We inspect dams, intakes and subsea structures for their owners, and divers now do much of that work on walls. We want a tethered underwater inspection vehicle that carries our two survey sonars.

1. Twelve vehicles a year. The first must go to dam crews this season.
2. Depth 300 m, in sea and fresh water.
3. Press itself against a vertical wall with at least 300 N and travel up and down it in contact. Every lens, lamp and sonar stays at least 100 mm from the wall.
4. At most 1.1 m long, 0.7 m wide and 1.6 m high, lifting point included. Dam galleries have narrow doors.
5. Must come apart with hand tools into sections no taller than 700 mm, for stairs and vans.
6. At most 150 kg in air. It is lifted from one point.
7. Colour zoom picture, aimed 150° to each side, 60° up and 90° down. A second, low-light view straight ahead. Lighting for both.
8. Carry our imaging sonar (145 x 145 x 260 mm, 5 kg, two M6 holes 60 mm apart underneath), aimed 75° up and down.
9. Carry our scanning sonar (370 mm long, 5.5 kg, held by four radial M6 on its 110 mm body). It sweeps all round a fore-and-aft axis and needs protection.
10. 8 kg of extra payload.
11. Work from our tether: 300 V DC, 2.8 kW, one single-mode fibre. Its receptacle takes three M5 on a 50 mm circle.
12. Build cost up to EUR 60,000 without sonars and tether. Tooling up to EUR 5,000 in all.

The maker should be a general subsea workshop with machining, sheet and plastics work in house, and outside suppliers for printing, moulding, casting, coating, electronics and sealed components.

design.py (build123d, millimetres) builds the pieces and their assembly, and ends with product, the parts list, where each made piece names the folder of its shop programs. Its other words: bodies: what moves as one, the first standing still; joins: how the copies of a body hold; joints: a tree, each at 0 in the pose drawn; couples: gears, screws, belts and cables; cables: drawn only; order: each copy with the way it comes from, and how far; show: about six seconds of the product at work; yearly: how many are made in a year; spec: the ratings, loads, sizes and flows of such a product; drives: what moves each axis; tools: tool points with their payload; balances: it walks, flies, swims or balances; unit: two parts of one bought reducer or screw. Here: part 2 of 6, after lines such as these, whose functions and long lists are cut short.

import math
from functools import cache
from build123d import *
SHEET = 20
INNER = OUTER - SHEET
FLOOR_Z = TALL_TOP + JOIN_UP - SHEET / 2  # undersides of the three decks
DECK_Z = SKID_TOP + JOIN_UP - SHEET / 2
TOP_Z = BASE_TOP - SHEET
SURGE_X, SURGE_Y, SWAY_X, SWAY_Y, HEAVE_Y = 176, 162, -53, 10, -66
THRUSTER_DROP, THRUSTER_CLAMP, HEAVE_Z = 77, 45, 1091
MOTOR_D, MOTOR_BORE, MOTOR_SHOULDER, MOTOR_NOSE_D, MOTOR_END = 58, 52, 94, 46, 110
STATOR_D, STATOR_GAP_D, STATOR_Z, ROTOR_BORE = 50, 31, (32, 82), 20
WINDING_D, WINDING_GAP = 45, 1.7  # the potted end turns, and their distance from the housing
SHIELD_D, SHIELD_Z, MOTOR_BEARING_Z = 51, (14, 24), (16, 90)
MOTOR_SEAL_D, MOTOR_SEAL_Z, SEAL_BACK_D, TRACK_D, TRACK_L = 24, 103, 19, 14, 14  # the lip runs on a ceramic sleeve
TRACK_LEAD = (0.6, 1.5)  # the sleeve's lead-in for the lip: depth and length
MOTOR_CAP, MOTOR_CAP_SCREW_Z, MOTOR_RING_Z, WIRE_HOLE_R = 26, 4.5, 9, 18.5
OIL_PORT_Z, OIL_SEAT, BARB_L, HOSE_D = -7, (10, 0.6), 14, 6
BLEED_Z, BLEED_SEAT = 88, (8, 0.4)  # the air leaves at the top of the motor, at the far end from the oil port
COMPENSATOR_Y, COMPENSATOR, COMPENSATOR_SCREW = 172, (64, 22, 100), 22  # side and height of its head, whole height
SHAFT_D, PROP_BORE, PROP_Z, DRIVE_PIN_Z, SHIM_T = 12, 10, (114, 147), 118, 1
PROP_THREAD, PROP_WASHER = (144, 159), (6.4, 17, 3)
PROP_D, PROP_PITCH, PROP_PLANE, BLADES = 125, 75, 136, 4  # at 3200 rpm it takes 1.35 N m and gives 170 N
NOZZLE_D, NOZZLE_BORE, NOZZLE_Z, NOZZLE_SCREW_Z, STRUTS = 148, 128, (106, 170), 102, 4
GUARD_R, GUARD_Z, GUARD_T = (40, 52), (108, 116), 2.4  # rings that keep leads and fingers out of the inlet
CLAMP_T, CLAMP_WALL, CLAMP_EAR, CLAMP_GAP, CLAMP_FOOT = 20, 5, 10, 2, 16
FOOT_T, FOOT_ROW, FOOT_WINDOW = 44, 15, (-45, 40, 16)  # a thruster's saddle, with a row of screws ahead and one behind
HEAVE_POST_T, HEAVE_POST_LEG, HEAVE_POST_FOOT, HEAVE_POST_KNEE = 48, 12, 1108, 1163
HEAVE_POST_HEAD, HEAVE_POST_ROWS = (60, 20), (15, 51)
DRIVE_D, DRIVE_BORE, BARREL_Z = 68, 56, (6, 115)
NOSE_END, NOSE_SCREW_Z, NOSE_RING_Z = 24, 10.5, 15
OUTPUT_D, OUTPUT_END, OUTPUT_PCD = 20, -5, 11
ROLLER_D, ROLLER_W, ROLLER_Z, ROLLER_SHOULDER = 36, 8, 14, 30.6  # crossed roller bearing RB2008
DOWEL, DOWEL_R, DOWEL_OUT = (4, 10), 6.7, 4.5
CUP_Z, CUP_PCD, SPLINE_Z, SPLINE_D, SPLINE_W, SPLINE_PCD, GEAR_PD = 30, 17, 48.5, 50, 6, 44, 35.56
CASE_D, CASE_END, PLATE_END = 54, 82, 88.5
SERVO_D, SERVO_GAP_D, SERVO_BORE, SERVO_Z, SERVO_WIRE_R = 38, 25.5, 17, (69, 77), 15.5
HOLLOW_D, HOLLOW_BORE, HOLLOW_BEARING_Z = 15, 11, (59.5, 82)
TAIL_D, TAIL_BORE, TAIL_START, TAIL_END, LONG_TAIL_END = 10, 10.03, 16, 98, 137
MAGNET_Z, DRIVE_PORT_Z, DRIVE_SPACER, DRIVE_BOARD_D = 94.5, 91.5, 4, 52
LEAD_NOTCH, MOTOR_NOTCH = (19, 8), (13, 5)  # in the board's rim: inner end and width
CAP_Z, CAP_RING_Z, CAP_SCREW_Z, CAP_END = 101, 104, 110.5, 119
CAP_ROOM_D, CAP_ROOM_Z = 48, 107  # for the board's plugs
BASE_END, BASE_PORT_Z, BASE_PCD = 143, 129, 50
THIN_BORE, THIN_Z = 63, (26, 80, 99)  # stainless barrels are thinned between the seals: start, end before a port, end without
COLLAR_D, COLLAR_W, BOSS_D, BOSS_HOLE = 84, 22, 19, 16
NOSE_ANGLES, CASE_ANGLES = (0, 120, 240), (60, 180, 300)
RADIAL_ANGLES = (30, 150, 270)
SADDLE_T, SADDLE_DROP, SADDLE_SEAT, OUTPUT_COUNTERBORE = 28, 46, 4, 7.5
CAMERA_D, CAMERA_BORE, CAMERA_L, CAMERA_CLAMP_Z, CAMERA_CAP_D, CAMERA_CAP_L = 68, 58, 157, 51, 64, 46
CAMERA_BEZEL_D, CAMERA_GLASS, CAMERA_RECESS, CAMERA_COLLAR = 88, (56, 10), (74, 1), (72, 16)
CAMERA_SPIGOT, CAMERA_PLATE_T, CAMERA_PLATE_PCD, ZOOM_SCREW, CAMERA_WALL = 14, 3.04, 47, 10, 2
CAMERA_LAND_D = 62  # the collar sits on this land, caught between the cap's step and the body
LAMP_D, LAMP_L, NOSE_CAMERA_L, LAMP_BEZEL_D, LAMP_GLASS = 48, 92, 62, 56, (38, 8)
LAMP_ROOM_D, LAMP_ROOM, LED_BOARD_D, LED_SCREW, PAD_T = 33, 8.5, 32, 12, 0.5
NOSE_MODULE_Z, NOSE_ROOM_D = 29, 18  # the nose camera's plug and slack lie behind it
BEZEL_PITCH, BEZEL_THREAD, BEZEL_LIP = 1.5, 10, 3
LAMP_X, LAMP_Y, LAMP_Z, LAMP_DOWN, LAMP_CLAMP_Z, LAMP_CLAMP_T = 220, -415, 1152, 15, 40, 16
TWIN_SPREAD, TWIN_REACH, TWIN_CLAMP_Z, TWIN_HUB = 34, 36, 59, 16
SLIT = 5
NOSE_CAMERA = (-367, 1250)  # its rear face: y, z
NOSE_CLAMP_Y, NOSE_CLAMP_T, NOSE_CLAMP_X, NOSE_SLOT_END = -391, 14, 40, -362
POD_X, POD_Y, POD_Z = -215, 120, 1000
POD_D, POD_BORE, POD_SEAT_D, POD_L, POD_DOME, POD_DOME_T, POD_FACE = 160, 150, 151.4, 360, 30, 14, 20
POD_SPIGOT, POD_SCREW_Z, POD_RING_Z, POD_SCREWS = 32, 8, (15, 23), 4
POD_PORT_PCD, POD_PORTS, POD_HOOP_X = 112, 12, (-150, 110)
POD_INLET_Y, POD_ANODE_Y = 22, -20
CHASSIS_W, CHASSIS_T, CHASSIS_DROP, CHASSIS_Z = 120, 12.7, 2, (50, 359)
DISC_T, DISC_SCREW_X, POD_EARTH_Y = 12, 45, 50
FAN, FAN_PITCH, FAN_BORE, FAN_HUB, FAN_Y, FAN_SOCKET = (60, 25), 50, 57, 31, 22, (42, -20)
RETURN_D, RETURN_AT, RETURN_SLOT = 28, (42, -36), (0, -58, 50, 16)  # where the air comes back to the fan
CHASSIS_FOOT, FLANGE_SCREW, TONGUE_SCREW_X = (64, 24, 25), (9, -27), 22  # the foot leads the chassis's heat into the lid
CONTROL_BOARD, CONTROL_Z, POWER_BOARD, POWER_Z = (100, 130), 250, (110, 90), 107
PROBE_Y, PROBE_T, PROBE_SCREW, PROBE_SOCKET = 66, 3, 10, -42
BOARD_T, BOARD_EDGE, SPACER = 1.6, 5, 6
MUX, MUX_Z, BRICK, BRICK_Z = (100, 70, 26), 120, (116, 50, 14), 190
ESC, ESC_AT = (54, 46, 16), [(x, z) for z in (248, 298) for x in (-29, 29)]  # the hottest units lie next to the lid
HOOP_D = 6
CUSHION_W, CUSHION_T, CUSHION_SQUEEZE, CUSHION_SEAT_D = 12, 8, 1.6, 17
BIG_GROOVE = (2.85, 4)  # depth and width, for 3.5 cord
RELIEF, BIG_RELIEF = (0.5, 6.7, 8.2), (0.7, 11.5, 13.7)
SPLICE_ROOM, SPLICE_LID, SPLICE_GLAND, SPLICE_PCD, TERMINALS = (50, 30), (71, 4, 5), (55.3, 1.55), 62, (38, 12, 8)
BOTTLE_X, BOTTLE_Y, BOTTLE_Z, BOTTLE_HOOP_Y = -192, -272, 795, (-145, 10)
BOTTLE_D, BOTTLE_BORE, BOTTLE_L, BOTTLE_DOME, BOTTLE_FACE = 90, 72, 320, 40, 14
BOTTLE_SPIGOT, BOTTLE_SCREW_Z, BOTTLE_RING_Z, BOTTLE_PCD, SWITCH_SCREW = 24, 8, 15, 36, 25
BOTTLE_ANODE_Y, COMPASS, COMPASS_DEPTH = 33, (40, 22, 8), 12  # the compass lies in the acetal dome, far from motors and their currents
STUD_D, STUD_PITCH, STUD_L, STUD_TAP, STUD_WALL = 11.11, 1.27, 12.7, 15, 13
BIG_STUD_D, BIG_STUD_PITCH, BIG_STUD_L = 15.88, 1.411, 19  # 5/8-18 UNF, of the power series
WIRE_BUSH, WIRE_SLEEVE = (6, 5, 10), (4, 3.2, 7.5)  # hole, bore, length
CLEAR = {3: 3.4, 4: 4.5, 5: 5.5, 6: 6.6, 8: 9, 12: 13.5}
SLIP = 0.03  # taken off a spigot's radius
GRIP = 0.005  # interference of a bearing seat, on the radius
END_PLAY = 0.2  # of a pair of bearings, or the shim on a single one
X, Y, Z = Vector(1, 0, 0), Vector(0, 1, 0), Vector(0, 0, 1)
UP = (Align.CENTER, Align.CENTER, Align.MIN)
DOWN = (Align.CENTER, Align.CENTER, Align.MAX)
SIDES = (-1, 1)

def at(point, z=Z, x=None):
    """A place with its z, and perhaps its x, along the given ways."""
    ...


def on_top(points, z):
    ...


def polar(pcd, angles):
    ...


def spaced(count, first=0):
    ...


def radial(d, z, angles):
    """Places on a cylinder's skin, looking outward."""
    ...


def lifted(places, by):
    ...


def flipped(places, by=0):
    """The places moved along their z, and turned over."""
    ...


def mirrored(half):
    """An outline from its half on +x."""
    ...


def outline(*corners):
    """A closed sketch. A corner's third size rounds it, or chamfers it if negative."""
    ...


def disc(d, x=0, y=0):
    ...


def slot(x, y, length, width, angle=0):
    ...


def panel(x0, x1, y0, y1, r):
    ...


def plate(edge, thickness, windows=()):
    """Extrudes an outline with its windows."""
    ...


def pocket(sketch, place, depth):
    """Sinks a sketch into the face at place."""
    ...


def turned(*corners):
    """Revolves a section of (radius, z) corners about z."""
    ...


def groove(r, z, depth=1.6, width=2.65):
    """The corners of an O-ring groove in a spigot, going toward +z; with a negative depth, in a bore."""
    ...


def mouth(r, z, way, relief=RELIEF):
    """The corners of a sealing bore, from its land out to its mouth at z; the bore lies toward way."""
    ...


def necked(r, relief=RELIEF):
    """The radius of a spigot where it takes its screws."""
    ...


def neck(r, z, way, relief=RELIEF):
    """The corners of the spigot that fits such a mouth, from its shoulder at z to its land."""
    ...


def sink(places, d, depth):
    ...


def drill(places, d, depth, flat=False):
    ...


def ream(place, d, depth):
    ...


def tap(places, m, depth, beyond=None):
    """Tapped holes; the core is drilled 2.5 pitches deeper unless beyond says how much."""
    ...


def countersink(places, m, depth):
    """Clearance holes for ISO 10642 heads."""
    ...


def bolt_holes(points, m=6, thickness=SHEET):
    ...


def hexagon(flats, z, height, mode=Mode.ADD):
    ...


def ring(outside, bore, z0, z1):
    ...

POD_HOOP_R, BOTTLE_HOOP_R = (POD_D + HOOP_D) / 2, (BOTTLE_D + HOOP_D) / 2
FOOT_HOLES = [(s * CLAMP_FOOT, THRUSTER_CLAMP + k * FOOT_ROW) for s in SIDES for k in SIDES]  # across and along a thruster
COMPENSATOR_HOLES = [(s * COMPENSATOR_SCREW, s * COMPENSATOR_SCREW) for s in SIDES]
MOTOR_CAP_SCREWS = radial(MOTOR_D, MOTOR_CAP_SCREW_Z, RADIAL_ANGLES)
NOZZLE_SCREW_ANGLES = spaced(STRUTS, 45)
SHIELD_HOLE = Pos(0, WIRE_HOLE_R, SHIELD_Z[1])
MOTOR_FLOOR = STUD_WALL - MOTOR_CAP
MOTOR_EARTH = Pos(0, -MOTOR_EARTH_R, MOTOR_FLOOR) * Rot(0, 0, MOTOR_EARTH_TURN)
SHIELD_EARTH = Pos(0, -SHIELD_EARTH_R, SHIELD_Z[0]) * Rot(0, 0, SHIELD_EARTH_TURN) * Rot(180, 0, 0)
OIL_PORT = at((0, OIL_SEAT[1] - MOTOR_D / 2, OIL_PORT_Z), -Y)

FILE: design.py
BLEED_PORT = at((0, BLEED_SEAT[1] - MOTOR_D / 2, BLEED_Z), -Y)
TRACK_Z = PROP_Z[0] - SHIM_T - TRACK_L - 0.5


@cache
def make_thruster_housing():
    r, nose, seat, back = MOTOR_D / 2, MOTOR_NOSE_D / 2 - 0.1, MOTOR_BEARING_Z[1], SEAL_BACK_D / 2
    stop, room, bore = seat + 8 + END_PLAY, WINDING_D / 2 + WINDING_GAP, STATOR_D / 2 + 0.025
    with BuildPart() as housing:  # full of oil, a little above the sea's pressure
        turned((r, 0, -0.3), (r, MOTOR_SHOULDER, -0.3), (nose, MOTOR_SHOULDER), (nose, MOTOR_END, -1),
               (MOTOR_SEAL_D / 2, MOTOR_END, -0.5), (MOTOR_SEAL_D / 2, MOTOR_SEAL_Z), (back, MOTOR_SEAL_Z), (back, stop), (14 - GRIP, stop), (14 - GRIP, seat, -0.5),
               (room, seat), (room, STATOR_Z[1]), (bore, STATOR_Z[1]), (bore, SHIELD_Z[1]), (SHIELD_D / 2, SHIELD_Z[1]), (SHIELD_D / 2, SHIELD_Z[0] + 1), (MOTOR_BORE / 2, SHIELD_Z[0]),
               *mouth(MOTOR_BORE / 2, 0, 1))
        countersink(MOTOR_CAP_SCREWS, 3, 4)
        tap(radial(2 * nose, NOZZLE_SCREW_Z, NOZZLE_SCREW_ANGLES), 4, 6.8)
        drill(lifted([BLEED_PORT], BLEED_SEAT[1]), *BLEED_SEAT, flat=True)
        tap([BLEED_PORT], 3, r - room, 0)
    return housing.part


@cache
def make_end_shield():
    r, (z0, z1) = SHIELD_D / 2 + 0.02, SHIELD_Z
    with BuildPart() as shield:  # pressed into a bare seat, so that its lug earths the housing and the stator
        turned((10, z0), (r, z0, -0.3), (r, z1, -0.2), (14 - GRIP, z1, -0.5), (14 - GRIP, MOTOR_BEARING_Z[0]), (10, MOTOR_BEARING_Z[0]))
        drill([SHIELD_HOLE], WIRE_BUSH[0], z1 - z0)
        tap([SHIELD_EARTH], 4, z1 - z0, 0)
    return shield.part


@cache
def make_thruster_cap():
    r, spigot, end = MOTOR_D / 2, MOTOR_BORE / 2 - SLIP, SHIELD_Z[0] - 0.3
    with BuildPart() as cap:
        turned((0, -MOTOR_CAP), (r, -MOTOR_CAP, 12), (r, 0, -0.3), *neck(spigot, 0, 1), *groove(spigot, MOTOR_RING_Z), (spigot, end, -0.5),
               (22.6, end), (22.6, end - 6), (17, end - 6), (17, MOTOR_FLOOR), (0, MOTOR_FLOOR))
        tap([at((0, 0, -MOTOR_CAP), -Z)], STUD_D, STUD_WALL, 0)
        tap(radial(2 * necked(spigot), MOTOR_CAP_SCREW_Z, RADIAL_ANGLES), 3, 6.3, 1)
        tap([MOTOR_EARTH], 4, 7.5)
        drill(lifted([OIL_PORT], OIL_SEAT[1]), *OIL_SEAT, flat=True)
        tap([OIL_PORT], 5, r - 17, 0)
    return cap.part


def barb(place):
    """A hose tail, out of the face at place."""
    with Locations(place):
        Cylinder(2.2, BARB_L, align=UP)


@cache
def make_oil_nipple():
    with BuildPart() as nipple:
        Cylinder(2.5, 6, align=DOWN)
        hexagon(8, 0, 4)
        barb(Location())
        sink([Pos(0, 0, BARB_L)], 2.5, BARB_L + 6)
    return nipple.part


HOSE_Z = -COMPENSATOR[1] / 2
OIL_OUTLETS = [*[at((s * COMPENSATOR[0] / 2, SURGE_Y + OIL_PORT_Z - COMPENSATOR_Y, HOSE_Z), s * X) for s in SIDES], *[at((s * 10, -COMPENSATOR[0] / 2, HOSE_Z), -Y) for s in SIDES]]


@cache
def make_compensator():
    side, head, height = COMPENSATOR
    with BuildPart() as unit:  # hangs from z = 0; the sea reaches its diaphragm from below
        turned((0, -height + 12), (12, -height + 12), (12, -height), (side / 2 - 2, -height, 6), (side / 2 - 2, -head), (0, -head))
        extrude(panel(-side / 2, side / 2, -side / 2, side / 2, 6), head, dir=-Z)
        for outlet in OIL_OUTLETS:
            barb(outlet)
        sink(on_top(COMPENSATOR_HOLES, 0), 6, 17)
    return unit.part


@cache
def make_propeller_shaft():
    r, (rear, front), shoulder, (neck, end) = SHAFT_D / 2 + GRIP, MOTOR_BEARING_Z, PROP_Z[0] - SHIM_T, PROP_THREAD
    rotor, collar = ROTOR_BORE / 2 - 0.015, STATOR_Z[1] + 2
    with BuildPart() as shaft:
        turned((0, rear), (r, rear, -0.5), (r, rear + 8), (8, rear + 8), (8, rear + 12), (rotor, rear + 12, -0.5), (rotor, collar), (11.5, collar), (11.5, collar + 3), (8, collar + 3), (8, front),
               (r, front), (r, shoulder, -0.4), (PROP_BORE / 2 - 0.1, shoulder), (PROP_BORE / 2 - 0.1, neck, -0.5), (3, neck), (3, end, -0.6), (0, end))
        ream(at((PROP_BORE / 2, 0, DRIVE_PIN_Z), X), 3, PROP_BORE)
    return shaft.part


@cache
def make_seal_sleeve():
    bore, r, (depth, length) = SHAFT_D / 2 + 0.03, TRACK_D / 2, TRACK_LEAD
    with BuildPart() as sleeve:
        turned((bore, 0), (r, 0), (r, TRACK_L - length), (r - depth, TRACK_L), (bore, TRACK_L))
    return sleeve.part


def propeller(hand):
    z0, z1 = PROP_Z
    with BuildPart() as blade:
        for r, chord, thick in ((12, 20, 7), (28, 32, 5.4), (46, 42, 3.4), (PROP_D / 2 + 1, 46, 2.4)):
            angle = hand * math.atan2(PROP_PITCH, 2 * math.pi * r)
            with BuildSketch(Plane(origin=(r, 0, PROP_PLANE), x_dir=(0, math.cos(angle), math.sin(angle)), z_dir=X)):
                Ellipse(chord / 2, thick / 2)
        loft()
        Cylinder(PROP_D / 2, 2 * z1 + 40, mode=Mode.INTERSECT)
    with BuildPart() as screw:
        turned((0, z0), (21, z0, -1), (19, z1 - 8, 15), (12, z1), (0, z1))
        with PolarLocations(0, BLADES):
            add(blade.part)
        sink([Pos(0, 0, z1)], PROP_BORE + 0.1, z1 - z0)
        with Locations((0, 0, z0)):
            Box(23, 3.2, DRIVE_PIN_Z - z0 + 2, align=UP, mode=Mode.SUBTRACT)  # takes the drive pin
    return screw.part


@cache
def make_right_propeller():
    return propeller(1)


@cache
def make_left_propeller():
    return propeller(-1)


@cache
def make_nozzle():
    r, bore, (z0, z1), hub = NOZZLE_D / 2, NOZZLE_BORE / 2, NOZZLE_Z, MOTOR_D / 2
    strut = outline((hub - 2, MOTOR_SHOULDER + 1), (bore + 6, z0 + 4), (bore + 4, z0 + 15), (hub - 2, MOTOR_END - 3))
    with BuildPart() as nozzle:
        turned((bore + 5, z0, 2), (r, z0, 2.5), (r, z0 + 22, 100), (bore + 5, z1, 1.5), (bore + 1.5, z1, 1.5), (bore, z1 - 20, 100), (bore, z0 + 16, 30))
        turned((MOTOR_NOSE_D / 2, MOTOR_SHOULDER), (hub, MOTOR_SHOULDER), (hub, MOTOR_END, -3), (MOTOR_NOSE_D / 2, MOTOR_END))
        for guard in GUARD_R:
            turned(*[(guard + s * GUARD_T / 2, z, 1) for s, z in zip((-1, 1, 1, -1), sorted(2 * GUARD_Z))])
        for angle in spaced(STRUTS):
            extrude(Rot(0, 0, angle) * (Plane.XZ * strut), 2.5, both=True)
        countersink(radial(MOTOR_D, NOZZLE_SCREW_Z, NOZZLE_SCREW_ANGLES), 4, 7)
    return nozzle.part


def stator(d, gap_d, z0, z1, heads, winding_d):
    r, bore, turns = d / 2, gap_d / 2, winding_d / 2
    with BuildPart() as stack:
        turned((bore, z0), (bore + 1.3, z0), (bore + 1.3, z0 - heads, -1), (turns, z0 - heads, -1), (turns, z0), (r, z0),
               (r, z1), (turns, z1), (turns, z1 + heads, -1), (bore + 1.3, z1 + heads, -1), (bore + 1.3, z1), (bore, z1))
        with Locations((0, 0, z0)), PolarLocations(bore, 12):
            Box(2, 1.2, z1 - z0, align=UP, mode=Mode.SUBTRACT)  # slot mouths
    return stack.part


def rotor(gap_d, bore, z0, z1):
    with BuildPart() as magnets:
        ring(gap_d - 0.8, bore, z0 - 2, z1 + 2)
    return magnets.part


@cache
def make_thruster_stator():
    return stator(STATOR_D, STATOR_GAP_D, *STATOR_Z, 6, WINDING_D)


@cache
def make_thruster_rotor():
    return rotor(STATOR_GAP_D, ROTOR_BORE, *STATOR_Z)


def ears(d, z, y):
    """The two screws of a split clamp, at y."""
    return [at((s * (d / 2 + CLAMP_WALL + CLAMP_EAR / 2), y, z), Y) for s in SIDES]


def saddle(d, drop, foot, thickness, *windows):
    """The half of a split clamp that stands on y = -drop."""
    half = d / 2 + CLAMP_WALL + CLAMP_EAR
    plate(outline(*mirrored([(foot, -drop), (half, -d / 2 + 8, 10), (half, -CLAMP_GAP / 2)])), thickness, [disc(d), *windows])
    tap(ears(d, thickness / 2, -CLAMP_GAP / 2), 5, 12)


def clamp_cap(d, thickness):
    half, top = d / 2 + CLAMP_WALL + CLAMP_EAR, CLAMP_GAP / 2 + CLAMP_EAR
    crown = d / 2 + CLAMP_WALL
    with BuildPart() as cap:
        plate(outline(*mirrored([(half, CLAMP_GAP / 2), (half, top, 1), (crown - 2.5, top, 3.3), (crown - 3.5, crown, crown - 15)])), thickness, [disc(d)])
        drill(ears(d, thickness / 2, top), CLEAR[5], CLAMP_EAR)
    return cap.part


def foot_screws(sunk=0):
    """Places on the foot of a thruster's saddle, or so far beyond it."""
    return [at((across, -THRUSTER_DROP - sunk, FOOT_T / 2 + along - THRUSTER_CLAMP), -Y) for across, along in FOOT_HOLES]


@cache
def make_thruster_saddle():
    with BuildPart() as block:
        saddle(MOTOR_D, THRUSTER_DROP, CLAMP_FOOT + 9, FOOT_T, slot(0, *FOOT_WINDOW))
        tap(foot_screws(), 6, 17)
    return block.part


@cache
def make_thruster_clamp():
    return clamp_cap(MOTOR_D, CLAMP_T)


@cache
def make_heave_post():  # drawn in (x from the saddle's foot, height)
    (reach, head), leg, middle = HEAVE_POST_HEAD, HEAVE_POST_LEG, HEAVE_POST_T / 2
    with BuildPart() as post:
        plate(outline((0, TOP_Z), (0, HEAVE_POST_FOOT), (leg, HEAVE_POST_FOOT, 4), (leg, HEAVE_POST_KNEE, 8), (reach, TOP_Z - head - 4, 4), (reach, TOP_Z)), HEAVE_POST_T, [disc(20, 22, TOP_Z - head - 13)])
        countersink([at((leg, HEAVE_Z + along, middle + across), X) for across, along in FOOT_HOLES], 6, leg)
        tap([at((row, TOP_Z, middle + s * CLAMP_FOOT), Y) for row in HEAVE_POST_ROWS for s in SIDES], 6, 15.5)
    return post.part


# ---------------------------------------------------------------- strain wave drive

SPIGOT = DRIVE_BORE / 2 - SLIP
SEAL_BACK = 0.5  # from a shaft to the wall that backs its seal against the sea
SPLINE_TOP = SPLINE_Z + SPLINE_W
PLATE_HOLE = Pos(0, -SERVO_WIRE_R, PLATE_END)
NOSE_BOLTS, CASE_BOLTS = polar(SPLINE_PCD, NOSE_ANGLES), polar(SPLINE_PCD, CASE_ANGLES)
CUP_BOLTS, OUTPUT_BOLTS = polar(CUP_PCD, spaced(6)), polar(OUTPUT_PCD, spaced(3, 90))
BARREL_SCREWS = radial(DRIVE_D, NOSE_SCREW_Z, RADIAL_ANGLES) + radial(DRIVE_D, CAP_SCREW_Z, RADIAL_ANGLES)
OUTPUT_DOWEL = Pos(0, -DOWEL_R, OUTPUT_END)
PORT_FLAT = 1.4  # spot face on a barrel
BOSS_FOOT, BASE_PORT = (at((0, DRIVE_D / 2 - PORT_FLAT, z), Y) for z in (DRIVE_PORT_Z, BASE_PORT_Z))
DRIVE_PORT = at((0, DRIVE_BORE / 2 + STUD_L, DRIVE_PORT_Z), Y)
CAP_SPIGOT = [(CAP_ROOM_D / 2, CAP_ROOM_Z), (CAP_ROOM_D / 2, CAP_Z, -0.4), (SPIGOT, CAP_Z, -0.6), *groove(SPIGOT, CAP_RING_Z), *neck(SPIGOT, BARREL_Z[1], -1)[::-1], (DRIVE_D / 2, BARREL_Z[1], -0.4)]
NOSE_TAPS, CAP_TAPS = (radial(2 * necked(SPIGOT), z, RADIAL_ANGLES) for z in (NOSE_SCREW_Z, CAP_SCREW_Z))


@cache
def make_drive_nose():
    seat, shoulder, back = ROLLER_D / 2 - GRIP, ROLLER_SHOULDER / 2, OUTPUT_D / 2 + SEAL_BACK
    with BuildPart() as nose:
        turned((17.5, 0, -0.5), (DRIVE_D / 2, 0, -1.5), (DRIVE_D / 2, BARREL_Z[0], -0.4), *neck(SPIGOT, BARREL_Z[0], 1), *groove(SPIGOT, NOSE_RING_Z), (SPIGOT, NOSE_END, -0.8),
               (seat, NOSE_END, -0.5), (seat, ROLLER_Z), (shoulder, ROLLER_Z), (shoulder, 8), (back, 8), (back, 5), (17.5, 5))
        tap(on_top(NOSE_BOLTS, NOSE_END), 3, 6)
        tap(NOSE_TAPS, 3, 7.5)
    return nose.part


@cache
def make_output_shaft():
    r, seat = OUTPUT_D / 2 + GRIP, ROLLER_Z
    with BuildPart() as shaft:
        turned((0, OUTPUT_END), (r, OUTPUT_END, -0.6), *groove(r, seat - 1.3, r - 9.5, 1.3), (r, seat + ROLLER_W), (11.8, seat + ROLLER_W), (11.8, CUP_Z, -0.3), (0, CUP_Z))
        ream(Pos(0, 0, CUP_Z), TAIL_BORE, CUP_Z - TAIL_START + 1)
        ream(flipped([OUTPUT_DOWEL])[0], DOWEL[0], DOWEL[1] - DOWEL_OUT + 1)
        tap(on_top(CUP_BOLTS, CUP_Z), 3, 5.8)
        tap(flipped(on_top(OUTPUT_BOLTS, OUTPUT_END)), 4, 9.2)
    return shaft.part


@cache
def make_encoder_tail():
    with BuildPart() as tail:
        turned((0, TAIL_START), (TAIL_D / 2, TAIL_START, -0.5), (TAIL_D / 2, TAIL_END, -0.5), (0, TAIL_END))
    return tail.part


@cache
def make_lamp_shaft():
    with BuildPart() as tail:
        turned((0, TAIL_START), (TAIL_D / 2 + GRIP, TAIL_START, -0.5), (TAIL_D / 2 + GRIP, LONG_TAIL_END, -0.8), (0, LONG_TAIL_END))
        pocket(panel(-8, 8, -4, 4, 0.5), at((TAIL_D / 2 + GRIP, 0, LONG_TAIL_END - TWIN_HUB / 2), X), 0.6 + GRIP)  # flat for the set screw
    return tail.part


@cache
def make_gear_case():
    r, rim, pilot = CASE_D / 2, SPLINE_Z + 2.5, ROLLER_Z + ROLLER_W + END_PLAY
    bore, spigot = ROLLER_SHOULDER / 2, ROLLER_D / 2 - 0.015
    with BuildPart() as case:
        turned((bore, pilot), (spigot, pilot, -0.3), (spigot, NOSE_END), (r, NOSE_END, -0.3), (r, rim, -0.3), (SPLINE_D / 2 + 0.01, rim, -0.3), (SPLINE_D / 2 + 0.01, SPLINE_Z),
               (18.7, SPLINE_Z), (18.7, CUP_Z - 2), (bore, CUP_Z - 2))
        drill(on_top(NOSE_BOLTS, SPLINE_Z), CLEAR[3], SPLINE_Z - NOSE_END)
        tap(on_top(CASE_BOLTS, SPLINE_Z), 3, 7)
    return case.part


@cache
def make_motor_case():
    r, rim, seat = CASE_D / 2, SPLINE_TOP - 2.5, HOLLOW_BEARING_Z[0]
    with BuildPart() as case:
        turned((SPLINE_D / 2 + 0.01, rim, -0.3), (r, rim, -0.3), (r, CASE_END, -0.3), (SERVO_D / 2 + 0.025, CASE_END, -0.4), (SERVO_D / 2 + 0.025, SERVO_Z[0]), (17.8, SERVO_Z[0]), (17.8, seat + 5),
               (12 - GRIP, seat + 5, -0.3), (12 - GRIP, seat), (10.8, seat), (10.8, SPLINE_TOP + 1.5), (18.2, SPLINE_TOP + 1.5), (18.2, SPLINE_TOP), (SPLINE_D / 2 + 0.01, SPLINE_TOP))
        drill(flipped(on_top(CASE_BOLTS, SPLINE_TOP)), CLEAR[3], CASE_END - SPLINE_TOP)
        drill(flipped(on_top(NOSE_BOLTS, SPLINE_TOP)), 5.8, 3.5)  # room for the heads of the spline's screws
    return case.part


@cache
def make_end_plate():
    r, pilot, seat = CASE_D / 2 - 1, SERVO_D / 2, HOLLOW_BEARING_Z[1] + 5 + END_PLAY
    with BuildPart() as cover:
        turned((12 - GRIP, CASE_END - 1, -0.3), (pilot, CASE_END - 1, -0.3), (pilot, CASE_END), (r, CASE_END, -0.3), (r, PLATE_END, -0.3), (10.5, PLATE_END), (10.5, seat), (12 - GRIP, seat))
        drill(on_top(CASE_BOLTS, PLATE_END), CLEAR[3], PLATE_END - CASE_END)
        tap(on_top(NOSE_BOLTS, PLATE_END), 3, PLATE_END - CASE_END, 0)
        drill([PLATE_HOLE], WIRE_SLEEVE[0], PLATE_END - CASE_END + 1)  # for the motor's leads
    return cover.part


@cache
def make_rotor_shaft():
    r, seat, (front, rear) = HOLLOW_D / 2 + GRIP, SERVO_BORE / 2 - 0.015, HOLLOW_BEARING_Z
    with BuildPart() as shaft:
        turned((HOLLOW_BORE / 2, SPLINE_Z), (r - 0.02, SPLINE_Z, -0.4), (r - 0.02, front - 0.5), (r, front), (r, front + 5), (9, front + 5), (9, SERVO_Z[0] - 2), (seat, SERVO_Z[0] - 2), (seat, rear, -0.3), (r, rear), (r, rear + 5, -0.4), (HOLLOW_BORE / 2, rear + 5))
    return shaft.part


@cache
def make_cup_washer():
    with BuildPart() as washer:
        ring(23, TAIL_D + 0.5, 0, 2)
        drill(on_top(CUP_BOLTS, 2), 3.2, 2)
    return washer.part


def barrel(collar=(), thin_to=None):
    (z0, z1), r, bore = BARREL_Z, DRIVE_D / 2, DRIVE_BORE / 2
    thinned = groove(bore, THIN_Z[0], bore - THIN_BORE / 2, thin_to - THIN_Z[0])[::-1] if thin_to else []
    turned((r, z0, -0.4), *collar, (r, z1, -0.4), *mouth(bore, z1, -1)[::-1], *thinned, *mouth(bore, z0, 1))
    countersink(BARREL_SCREWS, 3, 6.5)


@cache
def make_pan_column():
    with BuildPart() as tube:
        barrel(thin_to=THIN_Z[2])
    return tube.part


@cache
def make_tilt_barrel():
    with BuildPart() as tube:
        barrel(thin_to=THIN_Z[1])
        pocket(disc(BOSS_D), lifted([BOSS_FOOT], PORT_FLAT)[0], PORT_FLAT)
        drill([BOSS_FOOT], BOSS_HOLE, 6.5)
    return tube.part


@cache
def make_port_boss():
    foot = (DRIVE_D - DRIVE_BORE) / 2 - PORT_FLAT - STUD_L
    with BuildPart() as boss:  # gives the socket its full thread on the tilt barrel
        turned((0, -STUD_L), (BOSS_HOLE / 2 - 0.05, -STUD_L, -0.4), (BOSS_HOLE / 2 - 0.05, foot), (BOSS_D / 2 - 0.05, foot), (BOSS_D / 2 - 0.05, 0, -0.3), (0, 0))
        tap([Pos(0, 0, 0)], STUD_D, STUD_L, 0)
    return boss.part


@cache
def make_rotator_barrel():
    sunk = (COLLAR_D - DRIVE_BORE) / 2 - STUD_L
    with BuildPart() as tube:  # the collar gives the socket its full thread
        barrel(groove(DRIVE_D / 2, DRIVE_PORT_Z - COLLAR_W / 2, (DRIVE_D - COLLAR_D) / 2, COLLAR_W))
        pocket(disc(BOSS_D), lifted([DRIVE_PORT], sunk)[0], sunk)
        tap([DRIVE_PORT], STUD_D, STUD_L + 1, 0)
    return tube.part


@cache
def make_pan_base():
    with BuildPart() as base:
        turned((16, CAP_ROOM_Z, -1), *CAP_SPIGOT, (DRIVE_D / 2, BASE_END, -0.5), (0, BASE_END), (0, BASE_END - 6), (16, BASE_END - 6))
        tap(CAP_TAPS, 3, 7.5)
        tap(on_top(polar(BASE_PCD, spaced(4, 45)), BASE_END), 5, 11.5)
        pocket(disc(BOSS_D), lifted([BASE_PORT], PORT_FLAT)[0], PORT_FLAT)
        tap([BASE_PORT], STUD_D, STUD_TAP, 3)
    return base.part


@cache
def make_tilt_cap():
    back, stop = TAIL_D / 2 + SEAL_BACK, CAP_ROOM_Z + 5
    with BuildPart() as cap:
        turned((9.5 - GRIP, CAP_ROOM_Z, -0.4), *CAP_SPIGOT, (DRIVE_D / 2, CAP_END, -1.5), (9, CAP_END, -0.4), (9, CAP_END - 5), (back, CAP_END - 5), (back, stop + 0.5), (8, stop + 0.5), (8, stop),
               (9.5 - GRIP, stop))
        tap(CAP_TAPS, 3, 7.5)
    return cap.part


@cache
def make_rotator_cap():
    with BuildPart() as cap:
        turned((16, CAP_ROOM_Z, -1), *CAP_SPIGOT, (DRIVE_D / 2, CAP_END, -1.5), (0, CAP_END), (0, CAP_END - 7), (16, CAP_END - 7))
        tap(CAP_TAPS, 3, 7.5)
    return cap.part


@cache
def make_drive_board():
    notches = [slot(0, s * (end + 10), 20, width, 90) for s, (end, width) in ((1, LEAD_NOTCH), (-1, MOTOR_NOTCH))]
    with BuildPart() as board:  # its plugs face the cap; the leads of the socket and of the motor come up through the notches
        plate(disc(DRIVE_BOARD_D), BOARD_T, [disc(TAIL_D + 2), *notches, *[disc(3.2, *p) for p in NOSE_BOLTS]])
    return board.part


@cache
def make_servo_stator():
    return stator(SERVO_D, SERVO_GAP_D, *SERVO_Z, 3.4, SERVO_D - 4)


@cache
def make_servo_rotor():
    return rotor(SERVO_GAP_D, SERVO_BORE, *SERVO_Z)


@cache
def make_circular_spline():
    with BuildPart() as spline:
        turned((0.501 * GEAR_PD, SPLINE_Z), (SPLINE_D / 2, SPLINE_Z, -0.5), (SPLINE_D / 2, SPLINE_TOP, -0.5), (0.501 * GEAR_PD, SPLINE_TOP))
        sink(on_top(NOSE_BOLTS + CASE_BOLTS, SPLINE_TOP), 3.5, SPLINE_W)
    return spline.part


@cache
def make_flexspline():
    r, t = 0.4965 * GEAR_PD, 0.4
    with BuildPart() as cup:
        turned((TAIL_D / 2 + 0.01, CUP_Z), (11.5, CUP_Z), (11.5, CUP_Z + t / 2), (r - t / 2, CUP_Z + t / 2, -1.5), (r - t / 2, SPLINE_Z - t), (r, SPLINE_Z), (r, SPLINE_TOP), (r - 1.5 * t, SPLINE_TOP),
               (r - 1.5 * t, CUP_Z + 1.5 * t, -1.3), (11.5, CUP_Z + 1.5 * t), (11.5, CUP_Z + 3), (TAIL_D / 2 + 0.01, CUP_Z + 3))
        sink(on_top(CUP_BOLTS, CUP_Z + 3), 3.5, 3)
    return cup.part


@cache
def make_wave_generator():
    r, hub = 0.475 * GEAR_PD, HOLLOW_BEARING_Z[0]
    with BuildPart() as plug:
        turned((HOLLOW_D / 2, SPLINE_Z), (r, SPLINE_Z), (r, SPLINE_TOP - 0.3), (r - 1.3, SPLINE_TOP - 0.3), (r - 1.3, SPLINE_TOP - 3), (r - 3.3, SPLINE_TOP - 3), (r - 3.3, SPLINE_TOP - 0.3),
               (10, SPLINE_TOP - 0.3), (10, hub - 1), (8.8, hub - 1), (8.8, hub), (HOLLOW_D / 2, hub))
    return plug.part


@cache
def make_encoder_magnet():
    with BuildPart() as magnet:
        ring(15, TAIL_D + 0.05, MAGNET_Z, TAIL_END)
    return magnet.part


def output_seat(place):
    """The pilot, dowel and three screws by which a hub sits on a drive's output; place is the drive's."""
    pocket(disc(OUTPUT_D + 0.06), place * Pos(0, 0, -CLAMP_GAP), -OUTPUT_END - CLAMP_GAP)
    drill([place * p for p in on_top(OUTPUT_BOLTS, OUTPUT_END)], CLEAR[4], SADDLE_SEAT)
    drill([place * OUTPUT_DOWEL], DOWEL[0] + 0.1, DOWEL_OUT + 0.5)


OUTPUT_SCREWS = flipped(on_top(OUTPUT_BOLTS, OUTPUT_END - SADDLE_SEAT))
SADDLE_ON_DRIVE = at((-SADDLE_T / 2, 0, -SADDLE_DROP - CLAMP_GAP), X, -Y)


@cache
def make_head_saddle():
    drive, sunk = SADDLE_ON_DRIVE.inverse(), SADDLE_DROP + CLAMP_GAP + OUTPUT_END - SADDLE_SEAT - DRIVE_D / 2 + 2
    with BuildPart() as block:
        saddle(DRIVE_D, SADDLE_DROP, 24, SADDLE_T)
        output_seat(drive)
        drill([drive * p for p in lifted(OUTPUT_SCREWS, sunk)], OUTPUT_COUNTERBORE, sunk, flat=True)
    return block.part


@cache
def make_head_clamp():
    return clamp_cap(DRIVE_D, SADDLE_T)


# ---------------------------------------------------------------- cameras and lamps

CAMERA_SCREW_Z = 4.5
CAMERA_SCREWS = radial(CAMERA_D, CAMERA_SCREW_Z, RADIAL_ANGLES)
CAMERA_PLATE_SCREWS = polar(CAMERA_PLATE_PCD, (0, 180))
ZOOM_SCREWS, LED_SCREWS = polar(2 * ZOOM_SCREW, (90, 270)), polar(2 * LED_SCREW, (0, 180))


def glazed_end(d, length, glass):
    """Corners round the front of a housing: relief, bezel thread, and the glass's seat with its O-ring groove."""
    r, seat, root = d / 2, glass[0] / 2 + 0.05, length - BEZEL_THREAD
    return [*groove(r, root - 3, 1.2, 3), (r, length, -1), (seat, length, -0.5), *groove(seat, length - 5.5, -1.5)[::-1], (seat, length - glass[1])]


def bezel(d, thread, glass, recess=None):
    """z = 0 is the front face of the housing; recess: diameter and depth of a step in the bezel's face."""
    r, rear = thread / 2, -BEZEL_THREAD - 2
    lip = BEZEL_LIP - (recess[1] if recess else 0)
    step = [(recess[0] / 2, BEZEL_LIP), (recess[0] / 2, lip)] if recess else []
    with BuildPart() as nut:
        turned((r, rear), (d / 2, rear, -2), (d / 2, BEZEL_LIP, 2), *step, (glass[0] / 2 - 3, lip, -lip / 2), (glass[0] / 2 - 3, 0), (r + 0.3, 0), (r + 0.3, -3), (r, -3))
    return nut.part


def small_housing(length, floor, *room):
    """The body of a lamp or of the nose camera, with two screws in its floor; room."""
    wall = room[-1][1] if room else floor
    turned((0, 0), (LAMP_D / 2, 0, 5), *glazed_end(LAMP_D, length, LAMP_GLASS), (LAMP_ROOM_D / 2, length - LAMP_GLASS[1]), (LAMP_ROOM_D / 2, floor), *room, (0, wall))
    tap([Rot(180, 0, 0)], STUD_D, min(wall, STUD_TAP), max(wall - STUD_TAP, 0))
    tap(on_top(LED_SCREWS, floor), 3, 6)


LED_Z = LAMP_L - LAMP_GLASS[1] - LAMP_ROOM


@cache
def make_lamp_body():
    with BuildPart() as body:
        small_housing(LAMP_L, LED_Z)
    return body.part


@cache
def make_nose_camera_body():
    with BuildPart() as body:
        small_housing(NOSE_CAMERA_L, NOSE_MODULE_Z, (NOSE_ROOM_D / 2, NOSE_MODULE_Z), (NOSE_ROOM_D / 2, STUD_WALL))
    return body.part


@cache
def make_lamp_bezel():
    return bezel(LAMP_BEZEL_D, LAMP_D, LAMP_GLASS)


@cache
def make_camera_bezel():
    return bezel(CAMERA_BEZEL_D, CAMERA_D, CAMERA_GLASS, CAMERA_RECESS)


def pane(d, thickness):
    with BuildPart() as glass:
        turned((0, -thickness), (d / 2, -thickness, -0.5), (d / 2, 0, -0.5), (0, 0))
    return glass.part


@cache
def make_lamp_window():
    return pane(*LAMP_GLASS)


@cache
def make_camera_window():
    return pane(*CAMERA_GLASS)


def led_disc(thickness):
    with BuildPart() as board:
        plate(disc(LED_BOARD_D), thickness, [disc(4), *[disc(3.2, *p) for p in LED_SCREWS]])
    return board.part


@cache
def make_led_board():
    return led_disc(BOARD_T)


@cache
def make_thermal_pad():
    return led_disc(PAD_T)


@cache
def make_camera_body():
    seat, bore, land = CAMERA_L - CAMERA_GLASS[1], CAMERA_BORE / 2, CAMERA_SPIGOT + 4
    thinned = groove(bore, land, bore + CAMERA_WALL - CAMERA_D / 2, seat - 11 - land)[::-1]
    with BuildPart() as body:
        turned((CAMERA_D / 2, 0, -0.8), *glazed_end(CAMERA_D, CAMERA_L, CAMERA_GLASS), (25, seat), (25, seat - 8), (bore, seat - 8), *thinned, *mouth(bore, 0, 1))
        countersink(CAMERA_SCREWS, 3, 5.5)
    return body.part


@cache
def make_camera_cap():
    r, spigot, floor = CAMERA_CAP_D / 2, CAMERA_BORE / 2 - SLIP, STUD_WALL - CAMERA_CAP_L
    land, step = CAMERA_LAND_D / 2, -CAMERA_COLLAR[1]
    with BuildPart() as cap:
        turned((0, -CAMERA_CAP_L), (r, -CAMERA_CAP_L, 5), (r, step), (land, step), (land, 0, -0.3), *neck(spigot, 0, 1), *groove(spigot, 9), (spigot, CAMERA_SPIGOT, -0.6), (19, CAMERA_SPIGOT, -0.5),
               *groove(19, floor + 1, 22 - r, -floor - 4)[::-1], (19, floor), (0, floor))
        tap([at((0, 0, -CAMERA_CAP_L), -Z)], STUD_D, STUD_WALL, 0)
        tap(radial(2 * necked(spigot), CAMERA_SCREW_Z, RADIAL_ANGLES), 3, 6.2)
        tap(on_top(CAMERA_PLATE_SCREWS, CAMERA_SPIGOT), 3, 5.8)
    return cap.part


@cache
def make_camera_collar():
    (d, width), bore = CAMERA_COLLAR, CAMERA_LAND_D / 2 - 0.045
    with BuildPart() as collar:  # the grip by which the cap is drawn out
        turned((bore, -width, -0.3), (d / 2, -width, 2), (d / 2, -END_PLAY, -1), (bore, -END_PLAY, -0.3))
    return collar.part


@cache
def make_camera_plate():
    with BuildPart() as mount:
        plate(disc(CAMERA_BORE - 2), CAMERA_PLATE_T, [disc(8), *[disc(CLEAR[3], *p) for p in CAMERA_PLATE_SCREWS + ZOOM_SCREWS]])
    return mount.part


@cache
def make_zoom_camera():
    with BuildPart() as block:
        plate(panel(-20, 20, -19, 19, 4), 90)
        turned((0, 90), (19, 90), (19, 112), (22, 114), (22, 127), (18, 127), (17, 124), (0, 126))
        sink(flipped(on_top(ZOOM_SCREWS, 0)), 3, 6)
    return block.part


@cache
def make_low_light_camera():
    with BuildPart() as module:
        turned((0, 0), (LED_BOARD_D / 2, 0), (LED_BOARD_D / 2, 2), (8.5, 2), (8.5, 23), (7, 23), (6, 21), (0, 22))
        sink(on_top(LED_SCREWS, 2), 3.2, 2)
    return module.part


LAMP_RING = LAMP_D / 2 + CLAMP_WALL


def pinch(x, y, z, half):
    """A screw across a slit that runs along y through x: clear in one lug, tapped in the other."""
    drill([at((x + half, y, z), X)], CLEAR[4], half - SLIT / 2)
    tap([at((x - half, y, z), -X)], 4, half - SLIT / 2, 0)


def slit_ring(x):
    """The bore of a lamp clamp with its slit."""
    return [disc(LAMP_D, x, 0), panel(x - SLIT / 2, x + SLIT / 2, 0, LAMP_RING + 20, 0.5)]


def lamp_lugs(x):
    return [(x + 10, LAMP_RING, 3), (x + 10, LAMP_RING + 10, 1), (x - 10, LAMP_RING + 10, 1), (x - 10, LAMP_RING, 3)]


@cache
def make_lamp_clamp():
    foot, r = INNER - LAMP_X, LAMP_RING
    with BuildPart() as clamp:
        plate(outline((12, -foot), (r, -12, 25), (r, r - 7, 14), *lamp_lugs(0), (-r, r - 7, 14), (-r, -12, 25), (-12, -foot)), LAMP_CLAMP_T, slit_ring(0))
        tap([at((0, -foot, LAMP_CLAMP_T / 2), -Y)], 6, foot - LAMP_D / 2 + 0.5, 0)
        pinch(0, r + 5, LAMP_CLAMP_T / 2, 10)
    return clamp.part


@cache
def make_twin_lamp_clamp():
    r, far = LAMP_RING, TWIN_SPREAD + LAMP_RING
    with BuildPart() as clamp:
        plate(outline(*mirrored([(14, -TWIN_REACH), (far, -r + 3, 22), (far, r - 7, 14), *lamp_lugs(TWIN_SPREAD), (6, r - 9, 6)])), CLAMP_T, slit_ring(-TWIN_SPREAD) + slit_ring(TWIN_SPREAD))
        ream(at((0, -TWIN_REACH, CLAMP_T / 2), -Y), TAIL_BORE, TWIN_HUB + 1)
        tap([Pos(0, TWIN_HUB / 2 - TWIN_REACH, CLAMP_T)], 5, CLAMP_T / 2 - 3, 0)
        for s in SIDES:
            drill([at((s * (TWIN_SPREAD + 10), r + 5, CLAMP_T / 2), s * X)], CLEAR[4], 10 - SLIT / 2)
            tap([at((s * (TWIN_SPREAD - SLIT / 2), r + 5, CLAMP_T / 2), s * X)], 4, 10 - SLIT / 2, 0)
    return clamp.part


NOSE_CLAMP_TOP = TOP_Z - NOSE_CAMERA[1]


@cache
def make_nose_clamp():
    r, top, ear = LAMP_RING, NOSE_CLAMP_TOP, NOSE_CLAMP_X + 7
    with BuildPart() as clamp:
        plate(outline(*mirrored([(ear, top - 10, 3), (ear, top), (r - 2.5, top, 3), (r + 1, r, 27)])), NOSE_CLAMP_T, [disc(LAMP_D + 0.1)])
        drill([at((s * NOSE_CLAMP_X, top - 10, NOSE_CLAMP_T / 2), -Y) for s in SIDES], CLEAR[5], 10)
        tap([at((0, top - 10, NOSE_CLAMP_T / 2), -Y)], 5, 12, 0)
    return clamp.part


# ---------------------------------------------------------------- pod, bottle and junction blocks

POD_SPIGOT_R = POD_SEAT_D / 2 - 0.05
POD_SCREW_ANGLES = spaced(POD_SCREWS, 45)
POD_SCREW_PLACES = radial(POD_D, POD_SCREW_Z, POD_SCREW_ANGLES) + radial(POD_D, POD_L - POD_SCREW_Z, POD_SCREW_ANGLES)
POD_PORT_AT = [*polar(POD_PORT_PCD, spaced(POD_PORTS, 15)), (0, POD_INLET_Y)]
PROBE_HOLES = [(s * PROBE_SCREW, 0) for s in SIDES]
FAN_HOLES = [(sx * FAN_PITCH / 2, sy * FAN_PITCH / 2) for sx in SIDES for sy in SIDES]
POD_EARTH = Pos(0, POD_EARTH_Y, 0) * Rot(0, 0, -90)
FLANGE_SCREWS = [(s * FLANGE_SCREW[0], FLANGE_SCREW[1]) for s in SIDES]
DISC_SCREWS = [(s * DISC_SCREW_X, -CHASSIS_DROP - CHASSIS_T / 2) for s in SIDES]
POD_CAP_SKIRT = [(POD_D / 2, 0, -0.5), *neck(POD_SPIGOT_R, 0, 1, BIG_RELIEF), *[c for z in POD_RING_Z for c in groove(POD_SPIGOT_R, z, *BIG_GROOVE)],
                 (POD_SPIGOT_R, POD_SPIGOT, -1), (POD_SPIGOT_R - 12, POD_SPIGOT, -1)]
POD_CAP_TAPS = radial(2 * necked(POD_SPIGOT_R, BIG_RELIEF), POD_SCREW_Z, POD_SCREW_ANGLES)
POD_ANODE_SEAT = at((0, POD_ANODE_Y, -POD_FACE), -Z)

TONGUE_SCREWS = [(s * TONGUE_SCREW_X, POD_L - CHASSIS_FOOT[2] / 2) for s in SIDES]


def corners_of(size, z):
    """Screw places of a board on the chassis, as (x, z)."""
    return [(sx * (size[0] / 2 - BOARD_EDGE), z + sz * (size[1] / 2 - BOARD_EDGE)) for sx in SIDES for sz in SIDES]


def lugs_of(size):
    """The two screws of a bought module."""
    return [(s * (size[0] / 2 - 4), 0) for s in SIDES]


MODULES = [(MUX, 0, MUX_Z), (BRICK, 0, BRICK_Z), *[(ESC, x, z) for x, z in ESC_AT]]
CHASSIS_HOLES = [*corners_of(CONTROL_BOARD, CONTROL_Z), *corners_of(POWER_BOARD, POWER_Z), *[(x + dx, z) for size, x, z in MODULES for dx, _ in lugs_of(size)]]


@cache
def make_pod_tube():
    seat, lead = POD_SEAT_D / 2, POD_SPIGOT + 3
    with BuildPart() as tube:
        turned((POD_D / 2, 0, -0.5), (POD_D / 2, POD_L, -0.5), *mouth(seat, POD_L, -1, BIG_RELIEF)[::-1], (seat, POD_L - lead), (POD_BORE / 2, POD_L - lead - 2),
               (POD_BORE / 2, lead + 2), (seat, lead), *mouth(seat, 0, 1, BIG_RELIEF))
        countersink(POD_SCREW_PLACES, 4, 4.5)
    return tube.part


@cache
def make_pod_dome():
    inside = POD_SPIGOT_R - 12
    with BuildPart() as dome:
        turned((0, -POD_DOME), (36, -POD_DOME, 120), (POD_D / 2, -POD_DOME + 16, 12), *POD_CAP_SKIRT, (inside, -4), (36, POD_DOME_T - POD_DOME), (0, POD_DOME_T - POD_DOME))
        tap(POD_CAP_TAPS, 4, 7.8)
    return dome.part


@cache
def make_pod_lid():
    with BuildPart() as lid:
        turned((0, -POD_FACE), (POD_D / 2, -POD_FACE, -2), *POD_CAP_SKIRT, (POD_SPIGOT_R - 12, 0), (0, 0))
        tap(POD_CAP_TAPS, 4, 7.8)
        tap(flipped(on_top(POD_PORT_AT[:POD_PORTS], -POD_FACE)), STUD_D, STUD_TAP, POD_FACE - STUD_TAP)
        tap(flipped(on_top(POD_PORT_AT[POD_PORTS:], -POD_FACE)), BIG_STUD_D, POD_FACE, 0)
        tap([POD_ANODE_SEAT], 5, 11.5)
        tap(on_top(FLANGE_SCREWS, 0), 5, 11.5)
        tap([POD_EARTH], 4, 7.5)
    return lid.part


@cache
def make_chassis():  # drawn in (x, the pod's z), the side of the power units up
    (z0, z1), tongue, bed_end = CHASSIS_Z, CHASSIS_FOOT[0] / 2, POD_L - POD_SPIGOT - 4
    with BuildPart() as chassis:
        plate(outline(*mirrored([(CHASSIS_W / 2, z0, 4), (CHASSIS_W / 2, bed_end, 4), (tongue, bed_end, 7), (tongue, z1, 4)])), CHASSIS_T)
        tap(on_top(CHASSIS_HOLES, CHASSIS_T), 3, CHASSIS_T, 0)
        bolt_holes(TONGUE_SCREWS, 5, CHASSIS_T)
        tap([at((x, z0, CHASSIS_T / 2), -Y) for x, _ in DISC_SCREWS], 4, 11.5)
    return chassis.part


@cache
def make_chassis_foot():
    (w, h, t), top = CHASSIS_FOOT, -CHASSIS_DROP - CHASSIS_T
    with BuildPart() as foot:  # set on lid and chassis with thermal paste
        plate(outline(*mirrored([(w / 2, top), (w / 2, top - h, 6)])), t)
        bolt_holes(FLANGE_SCREWS, 5, t)
        tap([at((x, top, t / 2), Y) for x, _ in TONGUE_SCREWS], 5, 14)
    return foot.part


@cache
def make_chassis_disc():
    with BuildPart() as support:
        plate(disc(POD_BORE - 1), DISC_T, [disc(FAN_BORE, 0, FAN_Y), slot(*RETURN_SLOT), *[disc(RETURN_D, s * RETURN_AT[0], RETURN_AT[1]) for s in SIDES]])
        bolt_holes([*DISC_SCREWS, (FAN_SOCKET[0], FAN_Y)], 4, DISC_T)
        tap([Pos(x, PROBE_Y, DISC_T) for x, _ in PROBE_HOLES], 3, DISC_T, 0)
        tap([Pos(x, FAN_Y + y, DISC_T) for x, y in FAN_HOLES], 4, DISC_T, 0)
    return support.part


@cache
def make_fan_frame():
    side, depth = FAN
    with BuildPart() as frame:  # blows toward -z
        plate(panel(-side / 2, side / 2, -side / 2, side / 2, 4), depth, [disc(FAN_BORE), *[disc(4.3, *p) for p in FAN_HOLES]])
        Cylinder(FAN_HUB / 2, 3, align=UP)
        with PolarLocations(FAN_BORE / 4 + 1, 3):
            Box(FAN_BORE / 2 - 1, 3.8, 3, align=UP)
    return frame.part


@cache
def make_fan_rotor():
    low, high = 3.4, FAN[1] - 0.5
    with BuildPart() as impeller:
        with PolarLocations(FAN_HUB / 2 + 3, 7), Locations(Pos(0, 0, (low + high) / 2) * Rot(55, 0, 0)):
            Box(16, 22, 1)
        ring(FAN_HUB, 3, low, high)
    return impeller.part


def square_board(size):
    with BuildPart() as board:
        plate(panel(-size[0] / 2, size[0] / 2, -size[1] / 2, size[1] / 2, 3), BOARD_T, [disc(3.2, *p) for p in corners_of(size, 0)])
    return board.part


@cache
def make_control_board():
    return square_board(CONTROL_BOARD)


@cache
def make_power_board():
    return square_board(POWER_BOARD)


def module(size):
    """A cased unit on a base plate with two lugs."""
    with BuildPart() as unit:
        Box(size[0], size[1], 2, align=UP)
        Box(size[0] - 17, size[1], size[2], align=UP)
        sink(on_top(lugs_of(size), 2), CLEAR[3], 2)
    return unit.part


@cache
def make_fibre_multiplexer():
    return module(MUX)


@cache
def make_converter():
    return module(BRICK)


@cache
def make_thruster_controller():
    return module(ESC)


@cache
def make_heading_sensor():
    return module(COMPASS)


@cache
def make_terminal_block():
    return module(TERMINALS)


def cushion_seat(d):
    """The floor on which a saddle's pad lies, from the housing's axis."""
    return at((0, CUSHION_SQUEEZE - CUSHION_T - d / 2, 0), Y)


def cradle_block(d, height, leg):
    """A saddle for a round housing whose axis is height above the deck, with a seat for its pad and holes for its hoop."""
    top = -0.22 * d
    with BuildPart() as block:
        plate(outline(*mirrored([(leg + 12, -height), (leg + 12, top, 5)])), SHEET, [disc(d)])
        drill([at((s * leg, top, SHEET / 2), Y) for s in SIDES], CLEAR[6], height + top)
        pocket(disc(CUSHION_SEAT_D), Pos(0, CUSHION_T, SHEET / 2) * cushion_seat(d), CUSHION_T)
    return block.part


POD_HEIGHT, BOTTLE_HEIGHT = POD_Z - DECK_Z - SHEET, BOTTLE_Z - FLOOR_Z - SHEET
HOOP_TAIL = SHEET + 12  # through the deck and its nut


@cache
def make_pod_saddle():
    return cradle_block(POD_D, POD_HEIGHT, POD_HOOP_R)


@cache
def make_bottle_saddle():
    return cradle_block(BOTTLE_D, BOTTLE_HEIGHT, BOTTLE_HOOP_R)


@cache
def make_saddle_pad():  # of 70 Shore A; the hoop is drawn down until the housing sits in its saddle
    half = CUSHION_W / 2
    with BuildPart() as pad:  # its corners centre it in the round seat, and its sides have room to bulge
        plate(panel(-half, half, -half, half, 1), CUSHION_T)
    return pad.part


def hoop(r, leg):
    with BuildPart() as bolt:
        with BuildLine():
            Line((r, -leg), (r, 0))
            CenterArc((0, 0), r, 0, 180)
            Line((-r, 0), (-r, -leg))
        with BuildSketch(Plane(origin=(r, -leg, 0), z_dir=Y)):
            Circle(HOOP_D / 2)
        sweep()
    return bolt.part


@cache
def make_pod_hoop():
    return hoop(POD_HOOP_R, POD_HEIGHT + HOOP_TAIL)


@cache
def make_bottle_hoop():
    return hoop(BOTTLE_HOOP_R, BOTTLE_HEIGHT + HOOP_TAIL)


BOTTLE_SPIGOT_R = BOTTLE_BORE / 2 - 0.05
BOTTLE_CAP_TAPS = radial(2 * necked(BOTTLE_SPIGOT_R, BIG_RELIEF), BOTTLE_SCREW_Z, RADIAL_ANGLES)
COMPASS_SEAT, BOTTLE_ANODE_SEAT = Pos(0, 0, BOTTLE_SPIGOT - COMPASS_DEPTH) * Rot(0, 0, 90), at((0, BOTTLE_ANODE_Y, -BOTTLE_FACE), -Z)
BOTTLE_SKIRT = [(BOTTLE_D / 2, 0, -0.5), *neck(BOTTLE_SPIGOT_R, 0, 1, BIG_RELIEF), *groove(BOTTLE_SPIGOT_R, BOTTLE_RING_Z, *BIG_GROOVE), (BOTTLE_SPIGOT_R, BOTTLE_SPIGOT, -1)]
DOME_SCREWS, LID_SCREWS = (radial(BOTTLE_D, z, RADIAL_ANGLES) for z in (BOTTLE_SCREW_Z, BOTTLE_L - BOTTLE_SCREW_Z))
BOTTLE_PORT_AT, SWITCH_SCREWS = polar(BOTTLE_PCD, spaced(4, 45)), polar(2 * SWITCH_SCREW, (0, 180))


@cache
def make_bottle_tube():
    seat, lead = BOTTLE_BORE / 2, BOTTLE_SPIGOT + 3
    with BuildPart() as tube:
        turned((BOTTLE_D / 2, 0, -0.5), (BOTTLE_D / 2, BOTTLE_L, -0.5), *mouth(seat, BOTTLE_L, -1, BIG_RELIEF)[::-1], (seat, BOTTLE_L - lead), (seat - 1, BOTTLE_L - lead - 2),
               (seat - 1, lead + 2), (seat, lead), *mouth(seat, 0, 1, BIG_RELIEF))
        countersink(DOME_SCREWS + LID_SCREWS, 4, 9.5)
    return tube.part


@cache
def make_bottle_dome():
    with BuildPart() as dome:
        turned((0, -BOTTLE_DOME), (BOTTLE_D / 2, -BOTTLE_DOME, 32), *BOTTLE_SKIRT, (0, BOTTLE_SPIGOT))
        tap(BOTTLE_CAP_TAPS, 4, 13)
        pocket(panel(-COMPASS[1] / 2 - 3, COMPASS[1] / 2 + 3, -COMPASS[0] / 2 - 3, COMPASS[0] / 2 + 3, 6.5), Pos(0, 0, BOTTLE_SPIGOT), COMPASS_DEPTH)
        tap([COMPASS_SEAT * p for p in on_top(lugs_of(COMPASS), 0)], 3, 7)
        tap(on_top(SWITCH_SCREWS, BOTTLE_SPIGOT), 4, 10)
    return dome.part
